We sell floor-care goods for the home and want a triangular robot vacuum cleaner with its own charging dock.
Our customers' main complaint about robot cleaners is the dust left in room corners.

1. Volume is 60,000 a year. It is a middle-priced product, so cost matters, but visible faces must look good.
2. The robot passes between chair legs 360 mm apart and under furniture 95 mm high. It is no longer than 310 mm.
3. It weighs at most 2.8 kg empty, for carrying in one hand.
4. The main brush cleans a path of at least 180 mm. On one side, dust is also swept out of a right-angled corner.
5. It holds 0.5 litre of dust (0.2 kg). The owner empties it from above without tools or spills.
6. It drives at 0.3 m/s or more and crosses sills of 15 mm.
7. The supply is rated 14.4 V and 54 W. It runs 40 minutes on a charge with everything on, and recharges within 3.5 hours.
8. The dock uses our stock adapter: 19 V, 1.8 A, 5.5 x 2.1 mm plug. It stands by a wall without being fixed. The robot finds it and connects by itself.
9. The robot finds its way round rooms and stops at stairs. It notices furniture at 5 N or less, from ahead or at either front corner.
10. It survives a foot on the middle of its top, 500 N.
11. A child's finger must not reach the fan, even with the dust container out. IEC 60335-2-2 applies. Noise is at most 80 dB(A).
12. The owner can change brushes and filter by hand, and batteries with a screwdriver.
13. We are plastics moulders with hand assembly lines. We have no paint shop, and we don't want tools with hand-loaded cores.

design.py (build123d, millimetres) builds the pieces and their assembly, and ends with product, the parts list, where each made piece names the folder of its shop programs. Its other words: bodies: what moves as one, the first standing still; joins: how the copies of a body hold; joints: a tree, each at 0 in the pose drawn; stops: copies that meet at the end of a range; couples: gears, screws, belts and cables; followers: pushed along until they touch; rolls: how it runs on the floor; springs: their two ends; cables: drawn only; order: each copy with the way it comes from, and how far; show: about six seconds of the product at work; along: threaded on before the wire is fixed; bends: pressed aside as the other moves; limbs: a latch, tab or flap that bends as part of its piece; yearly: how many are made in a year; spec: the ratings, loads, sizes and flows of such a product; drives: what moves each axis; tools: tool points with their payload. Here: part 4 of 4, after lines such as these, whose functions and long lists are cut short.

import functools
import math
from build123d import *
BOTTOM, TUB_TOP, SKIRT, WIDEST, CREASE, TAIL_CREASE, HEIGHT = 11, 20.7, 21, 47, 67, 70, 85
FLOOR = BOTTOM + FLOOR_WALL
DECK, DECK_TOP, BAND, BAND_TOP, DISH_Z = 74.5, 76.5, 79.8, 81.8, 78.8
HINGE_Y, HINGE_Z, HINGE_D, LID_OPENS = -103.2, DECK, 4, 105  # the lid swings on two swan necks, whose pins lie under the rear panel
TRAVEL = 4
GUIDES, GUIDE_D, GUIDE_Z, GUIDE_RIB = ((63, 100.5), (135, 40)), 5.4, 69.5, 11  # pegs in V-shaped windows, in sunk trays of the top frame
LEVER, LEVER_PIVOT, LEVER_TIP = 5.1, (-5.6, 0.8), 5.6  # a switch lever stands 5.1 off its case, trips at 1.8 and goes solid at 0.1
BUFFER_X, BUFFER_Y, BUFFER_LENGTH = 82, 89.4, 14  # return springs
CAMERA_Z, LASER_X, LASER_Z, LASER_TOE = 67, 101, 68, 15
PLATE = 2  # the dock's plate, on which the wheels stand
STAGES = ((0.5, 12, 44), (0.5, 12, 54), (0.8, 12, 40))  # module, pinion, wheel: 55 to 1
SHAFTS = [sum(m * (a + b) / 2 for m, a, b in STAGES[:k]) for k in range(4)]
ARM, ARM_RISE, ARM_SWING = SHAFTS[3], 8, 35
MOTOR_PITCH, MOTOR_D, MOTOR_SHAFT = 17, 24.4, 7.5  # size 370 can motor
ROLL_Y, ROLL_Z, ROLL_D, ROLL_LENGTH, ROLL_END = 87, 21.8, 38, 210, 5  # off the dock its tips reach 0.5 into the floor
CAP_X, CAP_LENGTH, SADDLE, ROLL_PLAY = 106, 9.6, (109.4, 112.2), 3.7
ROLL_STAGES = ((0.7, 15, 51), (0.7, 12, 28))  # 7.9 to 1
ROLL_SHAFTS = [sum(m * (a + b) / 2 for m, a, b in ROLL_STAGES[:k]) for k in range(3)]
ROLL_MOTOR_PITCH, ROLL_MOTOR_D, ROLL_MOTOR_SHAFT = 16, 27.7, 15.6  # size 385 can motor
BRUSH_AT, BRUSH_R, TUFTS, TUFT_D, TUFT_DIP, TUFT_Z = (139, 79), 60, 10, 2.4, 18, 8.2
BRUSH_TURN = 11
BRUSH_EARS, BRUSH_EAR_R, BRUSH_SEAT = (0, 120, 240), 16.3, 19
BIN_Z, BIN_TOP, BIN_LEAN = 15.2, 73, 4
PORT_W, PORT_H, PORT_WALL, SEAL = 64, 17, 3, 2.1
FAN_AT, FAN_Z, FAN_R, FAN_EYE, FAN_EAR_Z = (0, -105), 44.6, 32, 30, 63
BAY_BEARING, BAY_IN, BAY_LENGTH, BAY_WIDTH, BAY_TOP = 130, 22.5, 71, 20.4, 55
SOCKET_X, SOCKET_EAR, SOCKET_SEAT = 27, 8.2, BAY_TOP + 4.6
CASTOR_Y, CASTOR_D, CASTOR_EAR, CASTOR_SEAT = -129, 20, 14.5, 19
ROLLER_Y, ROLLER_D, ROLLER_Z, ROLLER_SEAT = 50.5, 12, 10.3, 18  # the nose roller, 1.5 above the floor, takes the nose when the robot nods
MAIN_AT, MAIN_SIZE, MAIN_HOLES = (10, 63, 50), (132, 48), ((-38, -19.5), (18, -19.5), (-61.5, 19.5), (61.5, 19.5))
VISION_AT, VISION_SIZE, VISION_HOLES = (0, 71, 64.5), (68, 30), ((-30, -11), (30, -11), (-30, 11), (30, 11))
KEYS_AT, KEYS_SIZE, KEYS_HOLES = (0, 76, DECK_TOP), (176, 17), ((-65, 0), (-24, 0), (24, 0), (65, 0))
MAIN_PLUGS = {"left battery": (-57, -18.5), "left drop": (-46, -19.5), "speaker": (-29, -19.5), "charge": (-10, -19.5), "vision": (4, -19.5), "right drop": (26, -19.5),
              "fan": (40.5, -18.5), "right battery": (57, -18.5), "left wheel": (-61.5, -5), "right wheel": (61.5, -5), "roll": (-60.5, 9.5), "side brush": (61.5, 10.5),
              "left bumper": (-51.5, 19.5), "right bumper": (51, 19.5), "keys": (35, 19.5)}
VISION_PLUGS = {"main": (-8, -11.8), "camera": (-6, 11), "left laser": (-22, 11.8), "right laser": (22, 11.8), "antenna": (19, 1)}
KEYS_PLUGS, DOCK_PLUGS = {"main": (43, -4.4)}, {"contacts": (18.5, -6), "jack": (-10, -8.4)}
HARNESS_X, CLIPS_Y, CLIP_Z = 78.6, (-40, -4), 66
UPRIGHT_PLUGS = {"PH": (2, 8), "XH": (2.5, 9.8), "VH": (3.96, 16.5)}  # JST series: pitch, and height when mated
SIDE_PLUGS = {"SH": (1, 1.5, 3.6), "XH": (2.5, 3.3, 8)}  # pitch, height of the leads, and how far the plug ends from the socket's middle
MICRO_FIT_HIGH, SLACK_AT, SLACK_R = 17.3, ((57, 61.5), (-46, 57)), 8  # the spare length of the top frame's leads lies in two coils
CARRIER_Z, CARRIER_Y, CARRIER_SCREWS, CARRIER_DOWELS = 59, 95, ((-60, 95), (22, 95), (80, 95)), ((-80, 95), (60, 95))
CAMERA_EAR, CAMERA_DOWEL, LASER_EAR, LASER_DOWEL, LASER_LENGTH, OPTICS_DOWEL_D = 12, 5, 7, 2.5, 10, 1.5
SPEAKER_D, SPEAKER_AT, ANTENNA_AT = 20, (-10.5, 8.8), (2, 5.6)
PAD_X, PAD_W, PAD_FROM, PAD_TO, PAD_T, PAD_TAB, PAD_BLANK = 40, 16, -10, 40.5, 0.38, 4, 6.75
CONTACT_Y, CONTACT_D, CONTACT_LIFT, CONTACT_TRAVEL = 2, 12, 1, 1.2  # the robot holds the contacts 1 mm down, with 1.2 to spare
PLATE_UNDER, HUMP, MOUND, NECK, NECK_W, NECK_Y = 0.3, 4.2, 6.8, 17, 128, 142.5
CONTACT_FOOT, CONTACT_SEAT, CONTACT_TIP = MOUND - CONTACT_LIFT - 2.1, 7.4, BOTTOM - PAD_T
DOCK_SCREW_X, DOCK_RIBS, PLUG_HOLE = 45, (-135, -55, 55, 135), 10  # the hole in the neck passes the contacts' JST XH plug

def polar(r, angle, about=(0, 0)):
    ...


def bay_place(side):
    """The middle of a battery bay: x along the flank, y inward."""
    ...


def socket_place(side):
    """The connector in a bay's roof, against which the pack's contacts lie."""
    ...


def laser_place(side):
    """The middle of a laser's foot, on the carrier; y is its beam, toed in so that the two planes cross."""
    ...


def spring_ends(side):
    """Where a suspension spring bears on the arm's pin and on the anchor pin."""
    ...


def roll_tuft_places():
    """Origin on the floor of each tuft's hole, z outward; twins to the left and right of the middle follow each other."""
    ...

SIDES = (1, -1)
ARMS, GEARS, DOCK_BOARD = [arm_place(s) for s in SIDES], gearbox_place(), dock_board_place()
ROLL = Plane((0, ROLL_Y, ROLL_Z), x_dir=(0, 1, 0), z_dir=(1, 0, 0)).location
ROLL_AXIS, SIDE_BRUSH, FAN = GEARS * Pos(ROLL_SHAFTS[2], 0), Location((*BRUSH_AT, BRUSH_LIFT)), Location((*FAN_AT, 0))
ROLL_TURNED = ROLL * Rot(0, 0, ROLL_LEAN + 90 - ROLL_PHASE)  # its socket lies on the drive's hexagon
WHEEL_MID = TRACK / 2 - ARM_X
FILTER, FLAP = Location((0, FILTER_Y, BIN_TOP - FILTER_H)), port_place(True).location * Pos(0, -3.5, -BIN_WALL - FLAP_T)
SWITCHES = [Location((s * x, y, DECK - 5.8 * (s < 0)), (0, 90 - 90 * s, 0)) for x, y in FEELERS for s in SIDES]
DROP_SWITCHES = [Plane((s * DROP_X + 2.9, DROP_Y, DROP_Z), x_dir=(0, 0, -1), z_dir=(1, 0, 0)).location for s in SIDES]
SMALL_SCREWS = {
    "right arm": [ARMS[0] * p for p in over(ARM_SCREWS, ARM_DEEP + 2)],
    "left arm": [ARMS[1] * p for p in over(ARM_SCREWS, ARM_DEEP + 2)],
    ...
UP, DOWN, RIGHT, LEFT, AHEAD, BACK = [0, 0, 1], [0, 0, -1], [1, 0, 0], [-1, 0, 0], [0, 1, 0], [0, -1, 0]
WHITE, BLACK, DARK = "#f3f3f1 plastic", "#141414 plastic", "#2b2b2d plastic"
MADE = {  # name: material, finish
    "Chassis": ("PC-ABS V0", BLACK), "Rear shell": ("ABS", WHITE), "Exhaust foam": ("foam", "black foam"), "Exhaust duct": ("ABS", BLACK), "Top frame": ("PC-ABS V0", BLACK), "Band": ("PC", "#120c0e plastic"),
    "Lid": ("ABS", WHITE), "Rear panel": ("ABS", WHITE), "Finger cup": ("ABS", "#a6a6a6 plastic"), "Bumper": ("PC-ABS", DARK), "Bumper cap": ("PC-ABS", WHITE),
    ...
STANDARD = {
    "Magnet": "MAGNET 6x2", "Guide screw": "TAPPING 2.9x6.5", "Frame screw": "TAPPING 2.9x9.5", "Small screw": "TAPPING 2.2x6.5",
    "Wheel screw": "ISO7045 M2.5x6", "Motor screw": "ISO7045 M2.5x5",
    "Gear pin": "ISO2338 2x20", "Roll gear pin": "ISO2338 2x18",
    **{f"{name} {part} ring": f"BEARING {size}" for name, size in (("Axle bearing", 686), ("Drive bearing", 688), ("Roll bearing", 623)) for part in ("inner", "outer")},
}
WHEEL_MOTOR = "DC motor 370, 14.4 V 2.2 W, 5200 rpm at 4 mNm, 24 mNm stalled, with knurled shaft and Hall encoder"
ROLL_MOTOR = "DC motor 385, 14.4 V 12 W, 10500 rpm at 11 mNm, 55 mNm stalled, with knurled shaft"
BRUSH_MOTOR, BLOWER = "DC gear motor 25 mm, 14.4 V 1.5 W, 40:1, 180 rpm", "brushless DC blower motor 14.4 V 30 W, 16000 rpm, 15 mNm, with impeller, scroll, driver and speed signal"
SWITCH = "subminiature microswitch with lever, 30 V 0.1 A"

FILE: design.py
UNITS = {  # name: what is bought, material, finish, grams
    "Wheel motor": (WHEEL_MOTOR, "steel", "zinc steel", 40), "Wheel motor rotor": (WHEEL_MOTOR, "steel", "steel", 18),
    "Roll motor": (ROLL_MOTOR, "steel", "zinc steel", 52), "Roll motor rotor": (ROLL_MOTOR, "steel", "steel", 26),
    "Brush motor": (BRUSH_MOTOR, "steel", "zinc steel", 48), "Brush motor shaft": (BRUSH_MOTOR, "steel", "steel", 4),
    "Fan": (BLOWER, "PBT-GF30", DARK, 105), "Fan impeller": (BLOWER, "PBT-GF30", "grey plastic", 30),
    "Bumper switch": (SWITCH, "PBT-GF30", BLACK, 0.5), "Bumper switch lever": (SWITCH, "stainless steel 304", "stainless steel", 0.1),
    "Drop switch": (SWITCH + ", sealed", "PBT-GF30", BLACK, 0.5), "Drop switch lever": (SWITCH + ", sealed", "stainless steel 304", "stainless steel", 0.1),
    "Battery pack": ("Li-ion battery pack, 2 x 18650, 7.2 V 2500 mAh, keyed, with 12 A protection board and thermistor", "PVC", "#2f5fae plastic", 112),
    "Filter": ("washable pleated filter 96 x 52.5 x 12", "ABS", "#ececec plastic", 18), "Filter seal": ("adhesive foam tape 4 x 10", "foam", "black foam", 0.8),
    "Battery socket": ("4-way battery connector with spring contacts, 10 A", "PBT-GF30", BLACK, 1.5), "Key pad": ("adhesive conductive foam pad 6 x 6 x 3.4", "foam", "grey foam", 0.1),
    "Washer": ("large washer ISO 7093 M3", "steel", "zinc steel", 0.35), "Roll axle": ("knurled steel pin 3 x 14", "steel", "steel", 0.8), "Fork pin": ("knurled steel pin 3 x 18", "steel", "steel", 1),
    "Guide washer": ("mudguard washer 3.2 x 12 x 0.8", "steel", "zinc steel", 0.65), "Roll gear bush": ("oil-filled sintered bronze bush 2 x 4 x 10", "sintered bronze", "bronze", 0.6),
    "Roll tuft": ("tuft of nylon bristles 0.15 x 11", "PA6", BLACK, 0.05), "Tuft": ("tuft of nylon bristles 0.2 x 55", "PA6", BLACK, 0.4),
    "Camera": ("CMOS camera module 3.3 V with lens and infrared band filter", "PC", BLACK, 5), "Line laser": ("line laser module 3.3 V 5 mW, class 1, 8 x 10, on a mounting foot", "brass", "brass", 5),
    "Speaker": ("speaker 20 mm, 8 ohm 0.5 W", "steel", "blackened steel", 3), "Antenna": ("adhesive 2.4 GHz film antenna", "PET", BLACK, 0.5),
    "Cable clip": ("adhesive cable clip 14 x 8", "PA6", WHITE, 0.3), "Anchor pin": ("knurled spring anchor pin with neck, DIN 1469, 2 x 12", "steel", "zinc steel", 0.3),
    "Reflector": ("adhesive retroreflective tape 90 x 12", "PET", "#c8c8c8 plastic", 0.4),
}
pieces = {name: {"folder": name.lower().replace(" ", "_"), "material": material, "finish": finish} for name, (material, finish) in MADE.items()}
pieces |= {name: {"bought": what} for name, what in STANDARD.items()}
pieces |= {name: {"bought": what, "material": material, "finish": finish, "grams": grams} for name, (what, material, finish, grams) in UNITS.items()}
for name, pitch in (("Wheel motor", MOTOR_PITCH), ("Roll motor", ROLL_MOTOR_PITCH)):
    pieces[name]["threads"] = [{"male": False, "d": 2.5, "pitch": 0.45, "from": [0, s * pitch / 2, 0], "to": [0, s * pitch / 2, -3.5]} for s in SIDES]
pieces["Charging pad"]["set"] = True
for name in ("Tuft", "Roll tuft", "Inlet flap"):
    pieces[name]["flexible"] = True
pieces["Axle"]["threads"] = [{"male": False, "d": 2.5, "pitch": 0.45, "from": [0, 0, 35.5], "to": [0, 0, 29.5]}]


def copies(name, *numbers):
    return [f"{name}-{k}" for k in numbers]


def each(number, *names):
    return [f"{name}-{number}" for name in names]


def screws(group):
    groups = list(SMALL_SCREWS)
    start = sum(len(SMALL_SCREWS[g]) for g in groups[:groups.index(group)])
    return copies("Small screw", *range(start + 1, start + len(SMALL_SCREWS[group]) + 1))


def put(names, way=None, travel=40, **more):
    return {"put": [names] if isinstance(names, str) else names, **({"from": list(way), "travel": travel} if way else {}), **more}


def group(name, *steps):
    return {"group": name, "steps": list(steps)}


def hinge(name, on, place, axis=RIGHT, **more):
    return {"name": name, "type": "hinge", "on": on, "moves": name, "at": list(place.position), "axis": axis, **more}


def slide(name, on, at, axis, travel, **more):
    return {"name": name, "type": "slide", "on": on, "moves": name, "at": list(at), "axis": axis, "range": travel, **more}


ROLL_TUFT_COPIES = copies("Roll tuft", *range(1, len(roll_tuft_places()) + 1))
ROLL_PARTS = [*each(1, "Roll core", "Roll blade", "Roll drive end", "Roll free end", "Roll axle", "Roll drive gear", "Drive bearing inner ring", "Roll bearing inner ring"), *ROLL_TUFT_COPIES]
TUFT_COPIES, DOCK_AWAY = copies("Tuft", *range(1, TUFTS + 1)), 450
bodies = {
    "chassis": ["Chassis-1"],
    "bumper": [*each(1, "Bumper", "Bumper cap", "Camera bezel", "Camera window", "Right laser bezel", "Left laser bezel"), *copies("Laser window", 1, 2),
               *copies("Guide washer", 1, 2, 3, 4), *copies("Guide screw", 1, 2, 3, 4)],
    "lid": ["Lid-1", "Finger cup-1", *copies("Magnet", 3, 4)], "bin": each(1, "Bin", "Bin cover", "Bin gasket", "Inlet flap", "Filter", "Filter seal"),
    "rear wheel": ["Rear wheel-1"], "nose roller": ["Nose roller-1"], "fan": ["Fan impeller-1"],
    "brush roll": ROLL_PARTS, "roll gear": each(1, "Roll cluster gear", "Roll gear bush"), "roll rotor": each(1, "Roll motor rotor", "Roll pinion"),
    "side brush": [*each(1, "Brush motor shaft", "Brush coupling", "Brush hub"), *copies("Magnet", 5, 6), *TUFT_COPIES],
    "dock": [*each(1, "Dock plate", "Dock cover", "Dock wall", "Dock pane", "Dock board"), *copies("Dock foot", 1, 2, 3, 4), *copies("Reflector", 1, 2),
             *copies("Contact spring", 1, 2), *screws("dock board"), *screws("dock"), *screws("dock pane")],
}
joints = [
    slide("bumper", "chassis", (0, GUIDES[0][1], GUIDE_Z + 1), BACK, [0, TRAVEL]),  # struck on a flank or a corner it also shifts sideways, as far as it goes back
    hinge("lid", "chassis", Pos(0, HINGE_Y, HINGE_Z), range=[0, LID_OPENS], holds_by="hand"),
    slide("bin", "chassis", (0, 0, BIN_Z), UP, [0, 70], comes_out=True, holds_by="hand", after={"lid": LID_OPENS}),
    hinge("rear wheel", "chassis", Pos(0, CASTOR_Y, CASTOR_D / 2)), hinge("nose roller", "chassis", Pos(0, ROLLER_Y, ROLLER_Z)),
    hinge("fan", "chassis", FAN * Pos(0, 0, FAN_EAR_Z), UP),
    hinge("brush roll", "chassis", ROLL), hinge("roll gear", "chassis", GEARS * Pos(ROLL_SHAFTS[1], 0, 10)), hinge("roll rotor", "chassis", GEARS),
    hinge("side brush", "chassis", SIDE_BRUSH * Pos(0, 0, BRUSH_SEAT), UP),
    slide("dock", "chassis", (0, CONTACT_Y, PLATE), AHEAD, [0, DOCK_AWAY], loose=True),  # the dock stays, and the robot backs off it on its wheels
]
limbs = [{"name": "inlet flap", "of": "Inlet flap-1", "box": [[-PORT_W, -8, -1], [PORT_W, PORT_H, 2]], "at": list((FLAP * Pos(0, -8, 0)).position), "axis": LEFT, "range": [0, 70]}]
couples = [{"follows": "roll gear", "drive": "brush roll", "ratio": -ROLL_STAGES[1][2] / ROLL_STAGES[1][1], "between": each(1, "Roll cluster gear", "Roll drive gear")},
           {"follows": "roll rotor", "drive": "roll gear", "ratio": -ROLL_STAGES[0][2] / ROLL_STAGES[0][1], "between": each(1, "Roll pinion", "Roll cluster gear")}]
drives = [{"joint": "brush roll", "by": each(1, "Roll motor", "Roll motor rotor"), "rated": 0.07, "peak": 0.25, "speed": 7900},
          {"joint": "side brush", "by": each(1, "Brush motor", "Brush motor shaft"), "rated": 0.04, "peak": 0.12, "speed": 1080},
          {"joint": "fan", "by": each(1, "Fan", "Fan impeller"), "rated": 0.015, "peak": 0.03, "speed": 96000}]
stops = [{"joint": "bumper", "at": 0, "between": each(1, "Bumper cap", "Top frame")}, {"joint": "bumper", "at": TRAVEL, "between": each(1, "Bumper", "Roll housing")}]
stops += [{"joint": "lid", "at": 0, "between": each(1, "Lid", "Top frame")}, {"joint": "lid", "at": LID_OPENS, "between": each(1, "Lid", "Rear panel")},
          {"joint": "bin", "at": 0, "between": each(1, "Bin", "Chassis")}]
# "glue" is the adhesive backing of foams, seals, films, clips, feet and speaker, the bond round the windows and the magnets, and threadlocker; "weld" is ultrasonic
joins = [[f"{a}-1", f"{b}-1", how] for a, b, how in (
    ("Finger cup", "Lid", "weld"), ("Exhaust foam", "Rear shell", "glue"), ("Bumper cap", "Bumper", "weld"),
    ("Camera window", "Camera bezel", "glue"), ("Laser window", "Right laser bezel", "glue"), ("Fork pin", "Rear fork", "press"),
    ("Roll gear bush", "Roll cluster gear", "press"), ("Roll gear pin", "Roll gearbox", "press"),
    ("Roll pinion", "Roll motor rotor", "press"), ("Drive bearing outer ring", "Roll gearbox", "press"), ("Roll drive gear", "Drive bearing inner ring", "press"),
    ("Roll blade", "Roll core", "overmould"), ("Roll drive end", "Roll core", "press"), ("Roll free end", "Roll core", "press"), ("Roll bearing outer ring", "Bearing cap", "press"),
    ("Roll axle", "Roll free end", "press"), ("Roll axle", "Roll bearing inner ring", "press"),
    ("Roll cover", "Chassis", "snap"), ("Roll lip", "Roll cover", "overmould"), ("Brush coupling", "Brush motor shaft", "press"), ("Felt washer", "Chassis", "glue"),
    ("Bin cover", "Bin", "snap"), ("Bin gasket", "Bin cover", "glue"), ("Inlet flap", "Bin", "glue"), ("Filter seal", "Filter", "glue"),
    ("Port seal", "Roll housing", "glue"), ("Fan gasket", "Fan", "glue"), ("Speaker", "Chassis", "glue"), ("Antenna", "Chassis", "glue"),
    ("Dock cover", "Dock plate", "weld"))]
joins += [["Laser window-2", "Left laser bezel-1", "glue"], ["Port seal-2", "Fan duct-1", "glue"], ["Magnet-5", "Magnet-6", "magnet"], ["Fork pin-2", "Nose fork-1", "press"]]
joins += [[f"Magnet-{k}", f"{seat}-1", "glue"] for k, seat in enumerate(("Top frame", "Top frame", "Lid", "Lid", "Brush coupling", "Brush hub"), 1)]
joins += [[name, seat, "press"] for names, seat in ((TUFT_COPIES, "Brush hub-1"), (ROLL_TUFT_COPIES, "Roll core-1")) for name in names]  # each is folded round a wire staple that bites into its hole
joins += [[f"Motor screw-{k}", motor, "glue"] for k, motor in enumerate((*copies("Wheel motor", 1, 1, 2, 2), *copies("Roll motor", 1, 1)), 1)]  # threadlocker, as on the wheel screws
joins += [[f"{a}-{k}", f"{b}-1", how] for k in (1, 2, 3, 4) for a, b, how in (("Bumper switch", "Top frame", "snap"), ("Cable clip", "Chassis", "glue"),
                                                                                ("Dock foot", "Dock plate", "glue"), ("Key pad", "Key board", "glue"))]
springs, order = [], []
bends = [["Roll lip-1", name] for name in ("Dock plate-1", *copies("Dock contact", 1, 2))]
levers = [(f"bumper feeler {k}", f"Bumper switch lever-{k}", place, "Bumper cap-1") for k, place in enumerate(SWITCHES, 1)]
levers += [(f"{side} drop feeler", f"Drop switch lever-{k}", place, f"{side.title()} gear case-1") for k, side, place in zip((1, 2), ("right", "left"), DROP_SWITCHES)]
bodies |= {name: [lever] for name, lever, *_ in levers}
joints += [hinge(name, "chassis", place * Pos(*LEVER_PIVOT, -2.9), list(Plane(place).z_dir), range=[-24, 0]) for name, _, place, _ in levers]
followers = [{"joint": name, "between": [lever, cam], "toward": 1} for name, lever, _, cam in levers]

for n, (s, side, arm) in enumerate(zip(SIDES, ("right", "left"), ARMS), 1):
    case, housing, out, pair = f"{side.title()} gear case-1", f"{side.title()} wheel housing-1", [s, 0, 0], (2 * n - 1, 2 * n)
    inner, outer, pins = copies("Axle bearing inner ring", *pair), copies("Axle bearing outer ring", *pair), copies("Gear pin", *pair)
    swing, wheel, contact = f"{side} arm", f"{side} wheel", f"{side} contact"
    bodies |= {swing: [case, *each(n, "Gear cover", "Wheel motor", "Anchor pin"), *outer, *pins, *copies("Motor screw", *pair), *screws(swing)],
               wheel: [*each(n, "Axle", "Axle gear", "Wheel hub", "Tyre", "Wheel screw"), *inner], f"{side} second gear": each(n, "Second gear"),
               f"{side} first gear": each(n, "First gear"), f"{side} rotor": each(n, "Wheel motor rotor", "Motor pinion"), contact: each(n, "Dock contact")}
    train = [(wheel, "Axle gear"), (f"{side} second gear", "Second gear"), (f"{side} first gear", "First gear"), (f"{side} rotor", "Motor pinion")]
    joints += [hinge(swing, "chassis", arm, range=[0, ARM_SWING], lifted=True), hinge(wheel, swing, arm * Pos(ARM, 0, WHEEL_MID)),
               *[hinge(name, swing, arm * Pos(x, 0, 6)) for (name, _), x in zip(train[1:], SHAFTS[2::-1])],
               slide(contact, "dock", (s * PAD_X, CONTACT_Y, MOUND), DOWN, [-CONTACT_LIFT, CONTACT_TRAVEL], after={"dock": DOCK_AWAY})]
    couples += [{"follows": b[0], "drive": a[0], "ratio": -stage[2] / stage[1], "between": each(n, b[1], a[1])} for a, b, stage in zip(train, train[1:], STAGES[::-1])]
    drives.append({"joint": wheel, "by": each(n, "Wheel motor", "Wheel motor rotor"), "rated": 0.15, "peak": 0.45, "speed": 565, "brake": False})
    stops += [{"joint": swing, "at": 0, "between": [f"Gear cover-{n}", housing]}, {"joint": swing, "at": ARM_SWING, "between": [case, "Chassis-1"]},
              {"joint": contact, "at": -CONTACT_LIFT, "between": [f"Dock contact-{n}", "Dock plate-1"]}, {"joint": contact, "at": CONTACT_TRAVEL, "between": [f"Dock contact-{n}", "Dock cover-1"]}]
    springs += [{"copy": f"Suspension spring-{n}", "from": [swing, list(spring_ends(s)[0])], "to": ["chassis", list(spring_ends(s)[1])]},
                {"copy": f"Bumper spring-{n}", "from": ["chassis", [s * BUFFER_X, BUFFER_Y, DECK]], "to": ["bumper", [s * BUFFER_X, BUFFER_Y + BUFFER_LENGTH, DECK]]},
                {"copy": f"Contact spring-{n}", "from": ["dock", [s * PAD_X, CONTACT_Y, PLATE_UNDER + 1]], "to": [contact, [s * PAD_X, CONTACT_Y, CONTACT_SEAT]]}]
    joins += [[*each(n, a, b), how] for a, b, how in (("Motor pinion", "Wheel motor rotor", "press"), ("Axle gear", "Axle", "press"), ("Tyre", "Wheel hub", "overmould"),
                                                      ("Battery pad", "Battery hatch", "glue"), ("Wheel screw", "Axle", "glue"))]
    joins += [[a, b, "press"] for a, b in ((outer[0], case), (outer[1], f"Gear cover-{n}"), (f"Anchor pin-{n}", case),
                                           (f"Anchor pin-{n + 2}", housing), (inner[0], f"Axle-{n}"), (inner[1], f"Axle-{n}"))]
    joins += [[f"Drop switch-{n}", housing, "snap"], [f"Reflector-{n}", "Dock wall-1", "glue"]]
    joins += [[f"Charging pad-{n}", "Chassis-1", "stake"]]  # its tabs are folded over
    order += [group(f"{side} axle", put(f"Axle-{n}"), put(f"Axle gear-{n}", out)),
              group(f"{side} cover", put(f"Gear cover-{n}"), put([outer[1], inner[1]], [-s, 0, 0])),
              group(f"{side} tyre", put(f"Wheel hub-{n}"), put(f"Tyre-{n}", in_place="poured")),  # injected over the hub
              group(f"{side} module", put(case), put([*pins, f"Anchor pin-{n}"], out), put([outer[0], inner[0]], out), put(each(n, "Wheel motor", "Wheel motor rotor"), [-s, 0, 0]),
                    put(copies("Motor screw", *pair), out), put(f"Motor pinion-{n}", out), put(f"First gear-{n}", out), put(f"Second gear-{n}", out), put(f"@{side} axle", out),
                    put(f"@{side} cover", out), put(screws(swing), out), put(f"@{side} tyre", out), put(f"Wheel screw-{n}", out)),
              group(f"{side} housing", put(housing), put(f"Anchor pin-{n + 2}", UP), put(each(n, "Drop switch", "Drop switch lever"), UP)),
              group(f"{side} hatch", put(f"Battery hatch-{n}"), put(f"Battery pad-{n}", UP))]

order += [
    group("rear wheel", put("Rear fork-1"), put("Rear wheel-1", DOWN), put("Fork pin-1", RIGHT)),
    group("nose roller", put("Nose fork-1"), put("Nose roller-1", DOWN), put("Fork pin-2", RIGHT)),
    group("roll gear", put("Roll cluster gear-1"), put("Roll gear bush-1", LEFT)),
    group("brush drive", put(each(1, "Brush motor", "Brush motor shaft")), put("Brush coupling-1", DOWN), put("Magnet-5", DOWN)),
    group("roll gearbox", put("Roll gearbox-1"), put("Roll gear pin-1", LEFT), put(each(1, "Drive bearing outer ring", "Drive bearing inner ring"), LEFT),
          put(each(1, "Roll motor", "Roll motor rotor"), RIGHT), put(copies("Motor screw", 5, 6), LEFT), put("Roll drive gear-1", LEFT), put("Roll pinion-1", LEFT),
          put("@roll gear", LEFT), put("Gearbox cover-1", LEFT), put(screws("gearbox"), LEFT)),
    group("roll housing", put("Roll housing-1"), put("Port seal-1", BACK), put("@roll gearbox", LEFT, 60)),
    group("duct", put("Fan duct-1"), put("Port seal-2", AHEAD)),
    group("fan", put(each(1, "Fan", "Fan impeller")), put("Fan gasket-1", DOWN)),
    group("optics", put("Optics carrier-1"), put(["Camera-1", "Vision board-1", *copies("Line laser", 1, 2)], UP), put(screws("optics") + screws("vision board"), UP)),
    group("filter", put("Filter-1"), put("Filter seal-1", DOWN, 70)),
    group("bin cover", put("Bin cover-1"), put("Bin gasket-1", DOWN)),
    group("bin", put("Bin-1"), put("Inlet flap-1", path=[[0, -10, 0], [0, 0, 70]]), put("@filter", UP, 70), put("@bin cover", UP)),
    group("lid", put("Lid-1"), put(["Finger cup-1", *copies("Magnet", 3, 4)], DOWN)),
    group("camera bezel", put("Camera bezel-1"), put("Camera window-1", AHEAD)),
    *[group(f"{side} bezel", put(f"{side.title()} laser bezel-1"), put(f"Laser window-{n}", BACK)) for n, side in enumerate(("right", "left"), 1)],
    group("bumper", put("Bumper-1"), *[put(f"@{name} bezel", UP) for name in ("camera", "right", "left")], put("Bumper cap-1", UP)),
    group("top", put("Top frame-1"), put([*copies("Magnet", 1, 2), "Key board-1"], UP), put([*screws("key board"), *copies("Key pad", 1, 2, 3, 4), "Display mask-1"], UP),
          *[put(each(k, "Bumper switch", "Bumper switch lever"), DOWN) for k in (1, 2, 3, 4)], put("@lid", UP), put(["Rear panel-1", "Band-1"], UP), put(screws("panel and band"), DOWN),
          put(copies("Bumper spring", 1, 2), AHEAD), put("@bumper", UP, 80), put(copies("Guide washer", 1, 2, 3, 4), DOWN), put(copies("Guide screw", 1, 2, 3, 4), DOWN)),
    group("shell", put("Rear shell-1"), put("Exhaust foam-1", AHEAD, 130)),
    group("bearing cap", put("Bearing cap-1"), put(each(1, "Roll bearing outer ring", "Roll bearing inner ring"), LEFT)),
    group("roll", put("Roll core-1"), put("Roll blade-1", in_place="poured"),  # injected over the core
          *[put(ROLL_TUFT_COPIES[k:k + 2], Plane(ROLL_TURNED * place).z_dir, 12) for k, place in enumerate(roll_tuft_places()) if k % 2 == 0],
          put("Roll drive end-1", LEFT), put("Roll free end-1", RIGHT), put("Roll axle-1", RIGHT), put("@bearing cap", RIGHT)),
    group("roll cover", put("Roll cover-1"), put("Roll lip-1", in_place="poured")),  # injected over the cover
    group("side brush", put("Brush hub-1"), put("Magnet-6", UP),
          *[put(name, (*polar(polar(1, TUFT_DIP)[0], BRUSH_TURN + 360 / TUFTS * k), -polar(1, TUFT_DIP)[1]), 12) for k, name in enumerate(TUFT_COPIES)]),
    group("dock wall", put("Dock wall-1"), put(["Dock board-1", *copies("Reflector", 1, 2)], BACK, 70), put(screws("dock board"), BACK, 70)),
    # the contacts come with their leads and plug, which goes up through the neck; the pane shuts the wall once it is plugged in
    group("dock", put("Dock plate-1"), put(copies("Dock contact", 1, 2), DOWN), put(copies("Contact spring", 1, 2), DOWN), put(["Dock cover-1", *copies("Dock foot", 1, 2, 3, 4)], DOWN),
          put("@dock wall", UP), put(screws("dock"), DOWN), put("Dock pane-1", BACK, 70), put(screws("dock pane"), AHEAD)),
    put("Chassis-1"), put(copies("Charging pad", 1, 2), DOWN), put(["Felt washer-1", "Speaker-1", "Antenna-1", *copies("Battery socket", 1, 2)], UP, 80), put(screws("battery sockets"), UP),
    *[put(f"@{name}", UP, 90) for name in ("rear wheel", "nose roller", "brush drive", "right module", "left module", "right housing", "left housing")],
    put(screws("forks") + screws("brush motor") + screws("wheel housings") + copies("Frame screw", 7, 8, 9, 10), UP, 80), put(copies("Suspension spring", 1, 2) + copies("Cable clip", 1, 2, 3, 4), UP),
    put("@roll housing", UP, 90), put(screws("hood"), DOWN), put(screws("gearbox feet"), UP, 80),
    put("@duct", UP, 80), put(copies("Fan damper", 1, 2, 3, 4), UP), put("@fan", UP), put(copies("Fan damper", 5, 6, 7, 8), UP), put(copies("Washer", 1, 2, 3, 4), UP), put(screws("fan"), UP),
    put("Exhaust duct-1", UP), put("Main board-1", UP), put(screws("main board"), UP), put("@optics", UP), put(screws("carrier"), UP), put("@bin", UP, 80),
    put("@top", UP, 90), put(copies("Frame screw", *range(1, 7)), DOWN, 80), put("@shell", BACK, 140), put(screws("shell"), DOWN),
    put(copies("Battery pack", 1, 2), DOWN, 60), put("@right hatch", DOWN), put("@left hatch", DOWN), put(screws("hatches"), DOWN),
    put("@roll", path=[[ROLL_PLAY, 0, 0], [0, 0, -50]]), put("@roll cover", DOWN), put("@side brush", DOWN), put("@dock", AHEAD, DOCK_AWAY),
]


COLOURS = ("red", "black", "yellow", "blue", "white", "green")


def lead(d, colour, *points, first="chassis", rest="chassis"):
    return {"d": d, "finish": f"{colour} plastic", "through": [[rest if k else first, list(p)] for k, p in enumerate(points)]}


def loom(d, ends, way, pins, first="chassis"):
    """Leads from their terminals, bundled along one way, each to its pin of a socket."""
    count, line = len(ends), [Vector(p) for p in (ends[0][-1], *way, pins[0][0])]
    frames = [Plane(p, x_dir=(b - a).cross(Vector(0.1, 0.2, 1)), z_dir=b - a) for a, p, b in zip(line, line[1:], line[2:])]
    strands = [polar(d / 2 / math.sin(math.pi / count), 90 + 360 * k / count) for k in range(count)]
    return [lead(d, colour, *end, *[f.from_local_coords(at) for f in frames], *pin, first=first) for end, at, pin, colour in zip(ends, strands, pins, COLOURS)]


def row(ways, pitch, y):
    return [(pitch * (k - (ways - 1) / 2), y) for k in range(ways)]


def into(board, thickness, plug, pads, above, turn=0):
    """The last two points of each lead: over its pin of a socket, and on the board."""
    return [on(board * Location((*plug, thickness), turn), (*pad, above), (*pad, 0)) for pad in pads]


def main(name, ways=2, series="PH", turn=0):
    """An upright JST socket of the main board."""
    pitch, high = UPRIGHT_PLUGS[series]
    return into(Location(MAIN_AT), 1.6, MAIN_PLUGS[name], row(ways, pitch, 0.55), high, turn)


def sideways(board, thickness, plug, ways, series, turn=0):
    """The last two points of each lead at a side-entry JST socket: the plug's end, and the contact."""
    pitch, high, end = SIDE_PLUGS[series]
    return [on(board * Location((*plug, thickness), turn), (x, -end, high), (x, y, high)) for x, y in row(ways, pitch, 1)]


def vision(name, ways=2, turn=0):
    return sideways(Location(VISION_AT), 1.2, VISION_PLUGS[name], ways, "SH", turn)


def onto_vision(name):
    return into(Location(VISION_AT), 1.2, VISION_PLUGS[name], [(0, 0)], 2.5)[0]


def coiled(at, start, end, top, foot):
    """Spare length, wound between two bearings as it sinks."""
    steps = abs(end - start) // 45
    return [(*polar(SLACK_R, start + (end - start) * k / steps, at), top + (foot - top) * k / steps) for k in range(steps + 1)]


def sided(s, *points):
    return [(s * x, y, z) for x, y, z in points]


def on(place, *points):
    return [(place * Pos(*p)).position for p in points]


def along_well(s, z):
    """Through the clips on the bin well's side."""
    return sided(s, (HARNESS_X, -50, z), *[(HARNESS_X, y, z) for y in CLIPS_Y], *[(HARNESS_X - 0.5, y, z) for y in (14, 24, 30)])


# Rails, all on the main board:
#   VBAT  14.4 V, 3.6 A running and 6.8 A with the roll jammed: the two 7.2 V packs in series, each with protection board, thermistor, voltage sense and bleeder,
#         through the sockets in their bays, Micro-Fit plugs and a slow 10 A fuse
#   VM    14.4 V, 3.2 A running: VBAT behind the 12 A cut-off transistor, which any key opens directly, and the controller on wheel drop, tilt, stall or watchdog
#   +5V   1 A, step-down from VBAT or DOCK, latched on by a key or the dock and let go by the controller: vision board, speaker
#   +3V3  0.3 A from +5V: controller, gyro, encoders, display;  KEEP  3.3 V, 0.05 mA, always on: the touch chip alone
#   DOCK  19 V, 1.5 A: adapter, dock board with its fuse, contacts, pads, and the charger chip, which gives 1.3 A up to 16.8 V
# Loads and inputs:
#   wheel motors 0.25 A (1.2 A stalled): an H-bridge each, six leads with their Hall encoders on a 2 A JST PH; shorted to brake
#   roll motor 1.1 A (limited to 4.3 A): low-side switch, freewheel diode and current trip, two leads on a 10 A JST VH
#   side brush motor 0.1 A: low-side switch, freewheel diode and a shunt by which the controller sees a jam, two leads on a 3-way JST PH
#   blower 1.5 A, held there by the controller (4.2 A peak): its own driver, four leads with speed command and signal on a 10 A JST VH
#   four bumper and two drop switches: controller inputs, two leads each;  stop and other keys, display: key board, six leads on a 7-way JST PH
#   camera (flat cable), two line lasers (a transistor and two leads each) and antenna (coax): vision board, five leads on a 5-way JST PH; way 5 of its own plug is empty
key_pins = into(Location(KEYS_AT) * Rot(0, 180, 0), 0, (-KEYS_PLUGS["main"][0], KEYS_PLUGS["main"][1]), row(6, UPRIGHT_PLUGS["PH"][0], 0.55), UPRIGHT_PLUGS["PH"][1])
cables = [
    *loom(1.4, [[(*polar(15, 8 * k, FAN_AT), 69)] for k in range(1, 5)],
          [(24, -90, 69.5), (35, -84, 71.4), (46, -83, 70), (55, -82.6, 68.4), (64, -77, 67), (75, -63, 66), *along_well(1, 65.6), (72, 37.6, 68), (62, 38.6, 71), (53, 41, 72.4)], main("fan", 4, "VH")),
    lead(1.1, "grey", *on(bay_place(1) * Pos(*ANTENNA_AT, BAY_TOP), (13, 0, 0.3), (16, 4, 7)), (77, -62, 67), *along_well(1, 68.6), (77, 42, 71.5), (70, 52, 73.3), (50, 58, 73.3), (32, 67, 72),
         (22, 71, 70.6), *onto_vision("antenna")),
    *loom(1, [on(bay_place(-1), (*polar(SPEAKER_D / 2 - 0.3, a, SPEAKER_AT), BAY_TOP + 1.5), (*polar(SPEAKER_D / 2 + 1.5, a, SPEAKER_AT), 60)) for a in (135, 145)],
          [(-75, -62, 65), *along_well(-1, 66), (-70, 37.8, 66.5), (-45, 38.2, 66), (-24, 41.5, 64)], main("speaker")),
    *loom(1.4, [on(GEARS, (0, y, -42), (-3, y * 0.7, -45)) for y in (10, -10)], [(-59.6, 72.5, 68), (-55.4, 72.5, 72.4)], main("roll", 2, "VH", 90)),
    *loom(1.2, [on(SIDE_BRUSH, (0, y, 53), (-5, y / 2, 58)) for y in (-8, 8)], [(115, 75, 62), (90, 73, 63), (76, 72.5, 64)], main("side brush", 3, turn=90)[:2]),
    *loom(0.7, [pin[::-1] for way, pin in enumerate(vision("main", 6), 1) if way != 5], [(-6, 51, 67), (3, 47.5, 66.5), (12, 45, 64)], main("vision", 5)),
    lead(0.3, "orange", (0, CARRIER_Y - 6, 69), (-2, 86, 69.5), *onto_vision("camera")),
    *loom(0.7, [pin[::-1] for pin in key_pins], [(45, 68.6, 64.4), *coiled(SLACK_AT[0], 180, 720, 63.4, 60.6), (61, 72, 61.6), (52, 77.5, 63.4), (46, 80.6, 63.6)], main("keys", 7)[:6]),
]
for n, (s, side, arm, drop, inner, outer) in enumerate(zip(SIDES, ("right", "left"), ARMS, DROP_SWITCHES, SWITCHES[:2], SWITCHES[2:])):
    edge, battery_x, bumper_x = MAIN_AT[0] + s * (MAIN_SIZE[0] / 2 + 4), *[MAIN_AT[0] + MAIN_PLUGS[f"{side} {name}"][0] for name in ("battery", "bumper")]
    terminals = lambda switch: [on(switch, (x, -9.5, -2.9), (x * 0.6 - 1, -11.6, -2.9)) for x in (-5.1, 0)]
    across = [[*start, *sided(s, (103 + gap, 69 - gap, 71.6), (93, 66 - gap, 71), (84 - gap, 73, 70.6), (76 - gap, 82, 70.6))] for start, gap in zip(terminals(outer), (0, 1.2))]
    slack = [(SLACK_AT[n][0] + SLACK_R, 80, 69.4), *coiled(SLACK_AT[n], 0, -540 - 90 * n, 69.6, 65.8), (bumper_x - 2 - 4 * s, 70, 65.6), (bumper_x - s, 79, 64.6)]
    micro_fit = [(1.5, 1.9), (-1.5, 1.9), (-1.5, -1.1), (1.5, -1.1)]  # plus, minus and the thermistor's pair
    cables += [
        *loom(1.4, [on(socket_place(s), (0, y, SOCKET_SEAT + 1.6), (0, y * 0.7, SOCKET_SEAT + 5)) for y, _ in row(4, 2.5, 0)],
              [*sided(s, (88, -66, 66.5), (82, -58, 63.5)), *along_well(s, 62), (s * 78, 37, 65), (s * 76, 42, 69.6), *[(-x, 44.4, 71.8) for x in (70, 60) if s < 0], (battery_x + s * 4.4, 44.4, 72.4)],
              into(Location(MAIN_AT), 1.6, MAIN_PLUGS[f"{side} battery"], micro_fit, MICRO_FIT_HIGH)),
        *loom(0.9, [on(arm, (9, y, -37)) for y, _ in row(6, 1.6, 0)], [*sided(s, (41, 44, 33), (40, 51, 39), (46, 56, 45.6)), (edge - s * 9, 58, 46), (edge, 58, 52), (edge - s * 2, 58, 63)],
              main(f"{side} wheel", 6, turn=90), first=f"{side} arm"),
        lead(1.6, COLOURS[n], *sided(s, (PAD_X, PAD_TO + 2, FLOOR + PAD_T), (PAD_X, 41, 21), (39.5, 38, 32), (39, 37.5, 50), (33, 38.5, 61), (18, 39.5, 67), (6, 43, 66.6)), *main("charge", 2, "XH")[1 - n]),
        *loom(1, terminals(drop), sided(s, (86, 14.6, 68.5), (86, 19, 71.6), (84.5, 28, 71.6), (81.5, 38, 68), (73, 38.4, 62.4), (52, 37.8, 62), (40, 41, 63.6)), main(f"{side} drop")),
        *loom(1, terminals(inner) + across, slack, main(f"{side} bumper", 4)),
        *loom(0.8, [on(laser_place(s), *[(0, -LASER_LENGTH / 2 - back, LASER_Z - CARRIER_Z - 2 + z) for back in (0, 2)]) for z in (-0.5, -2)],
              sided(s, (98, 87.6, 67.6), (88, 87.4, 68), (60, 87.6, 68), (36, 88, 68), (26, 89.4, 67.4)), vision(f"{side} laser", turn=180)),
        lead(1.3, COLOURS[n], *sided(s, (PAD_X - 4.4, CONTACT_Y, CONTACT_FOOT), (33.6, 2.6, 2.2), (28, 4, 2.1), (10, 10, 2.1), (2, 30, 2.1), (1, 120, 2.1), (1, 133, 2.1), (1, 137, 2.2),
                                     (1, NECK_Y - 1, 5), (1, NECK_Y, 12), (1, NECK_Y, 20)),
             (-12, 141, 28 + s), (DOCK_RIBS[1], 140.6, 28 + s), *sideways(DOCK_BOARD, 1.6, DOCK_PLUGS["contacts"], 2, "XH", 90)[1 - n], first=f"{side} contact", rest="dock"),
    ]

product = {
    "name": "Triangular robot vacuum cleaner with charging dock", "yearly": 60000,
    "pieces": pieces, "bodies": bodies, "joins": joins, "joints": joints, "stops": stops, "couples": couples, "followers": followers, "drives": drives,
    "springs": springs, "bends": bends, "limbs": limbs, "cables": cables, "order": order,
    "rolls": {"along": AHEAD, "wheels": [["right wheel", "Tyre-1"], ["left wheel", "Tyre-2"], ["rear wheel", "Rear wheel-1"]]},
    "tools": [{"on": "Bin-1", "at": [0, -10, 40], "payload_kg": 0.2}],
    "show": [{"move": {"roll": -DOCK_AWAY, "dock": DOCK_AWAY}, "seconds": 2},
             {"move": {"roll": -240, "dock": 240, "brush roll": -1440, "side brush": 720, "fan": -2880}, "seconds": 2, "steady": True},
             {"move": {"bumper": TRAVEL}, "seconds": 0.4}, {"move": {"bumper": 0, "lid": LID_OPENS}, "seconds": 0.8}, {"move": {"bin": 70}, "seconds": 0.8}],
    "spec": {"grams": 2500 + 400, "volts": 14.4, "watts": 54, "run_hours": 0.67,
             "flows": [{"of": "air", "in": [0, ROLL_Y + 14, BOTTOM], "out": [43.3, -145.8, 66.8], "open": {"inlet flap": 70}}]},
}
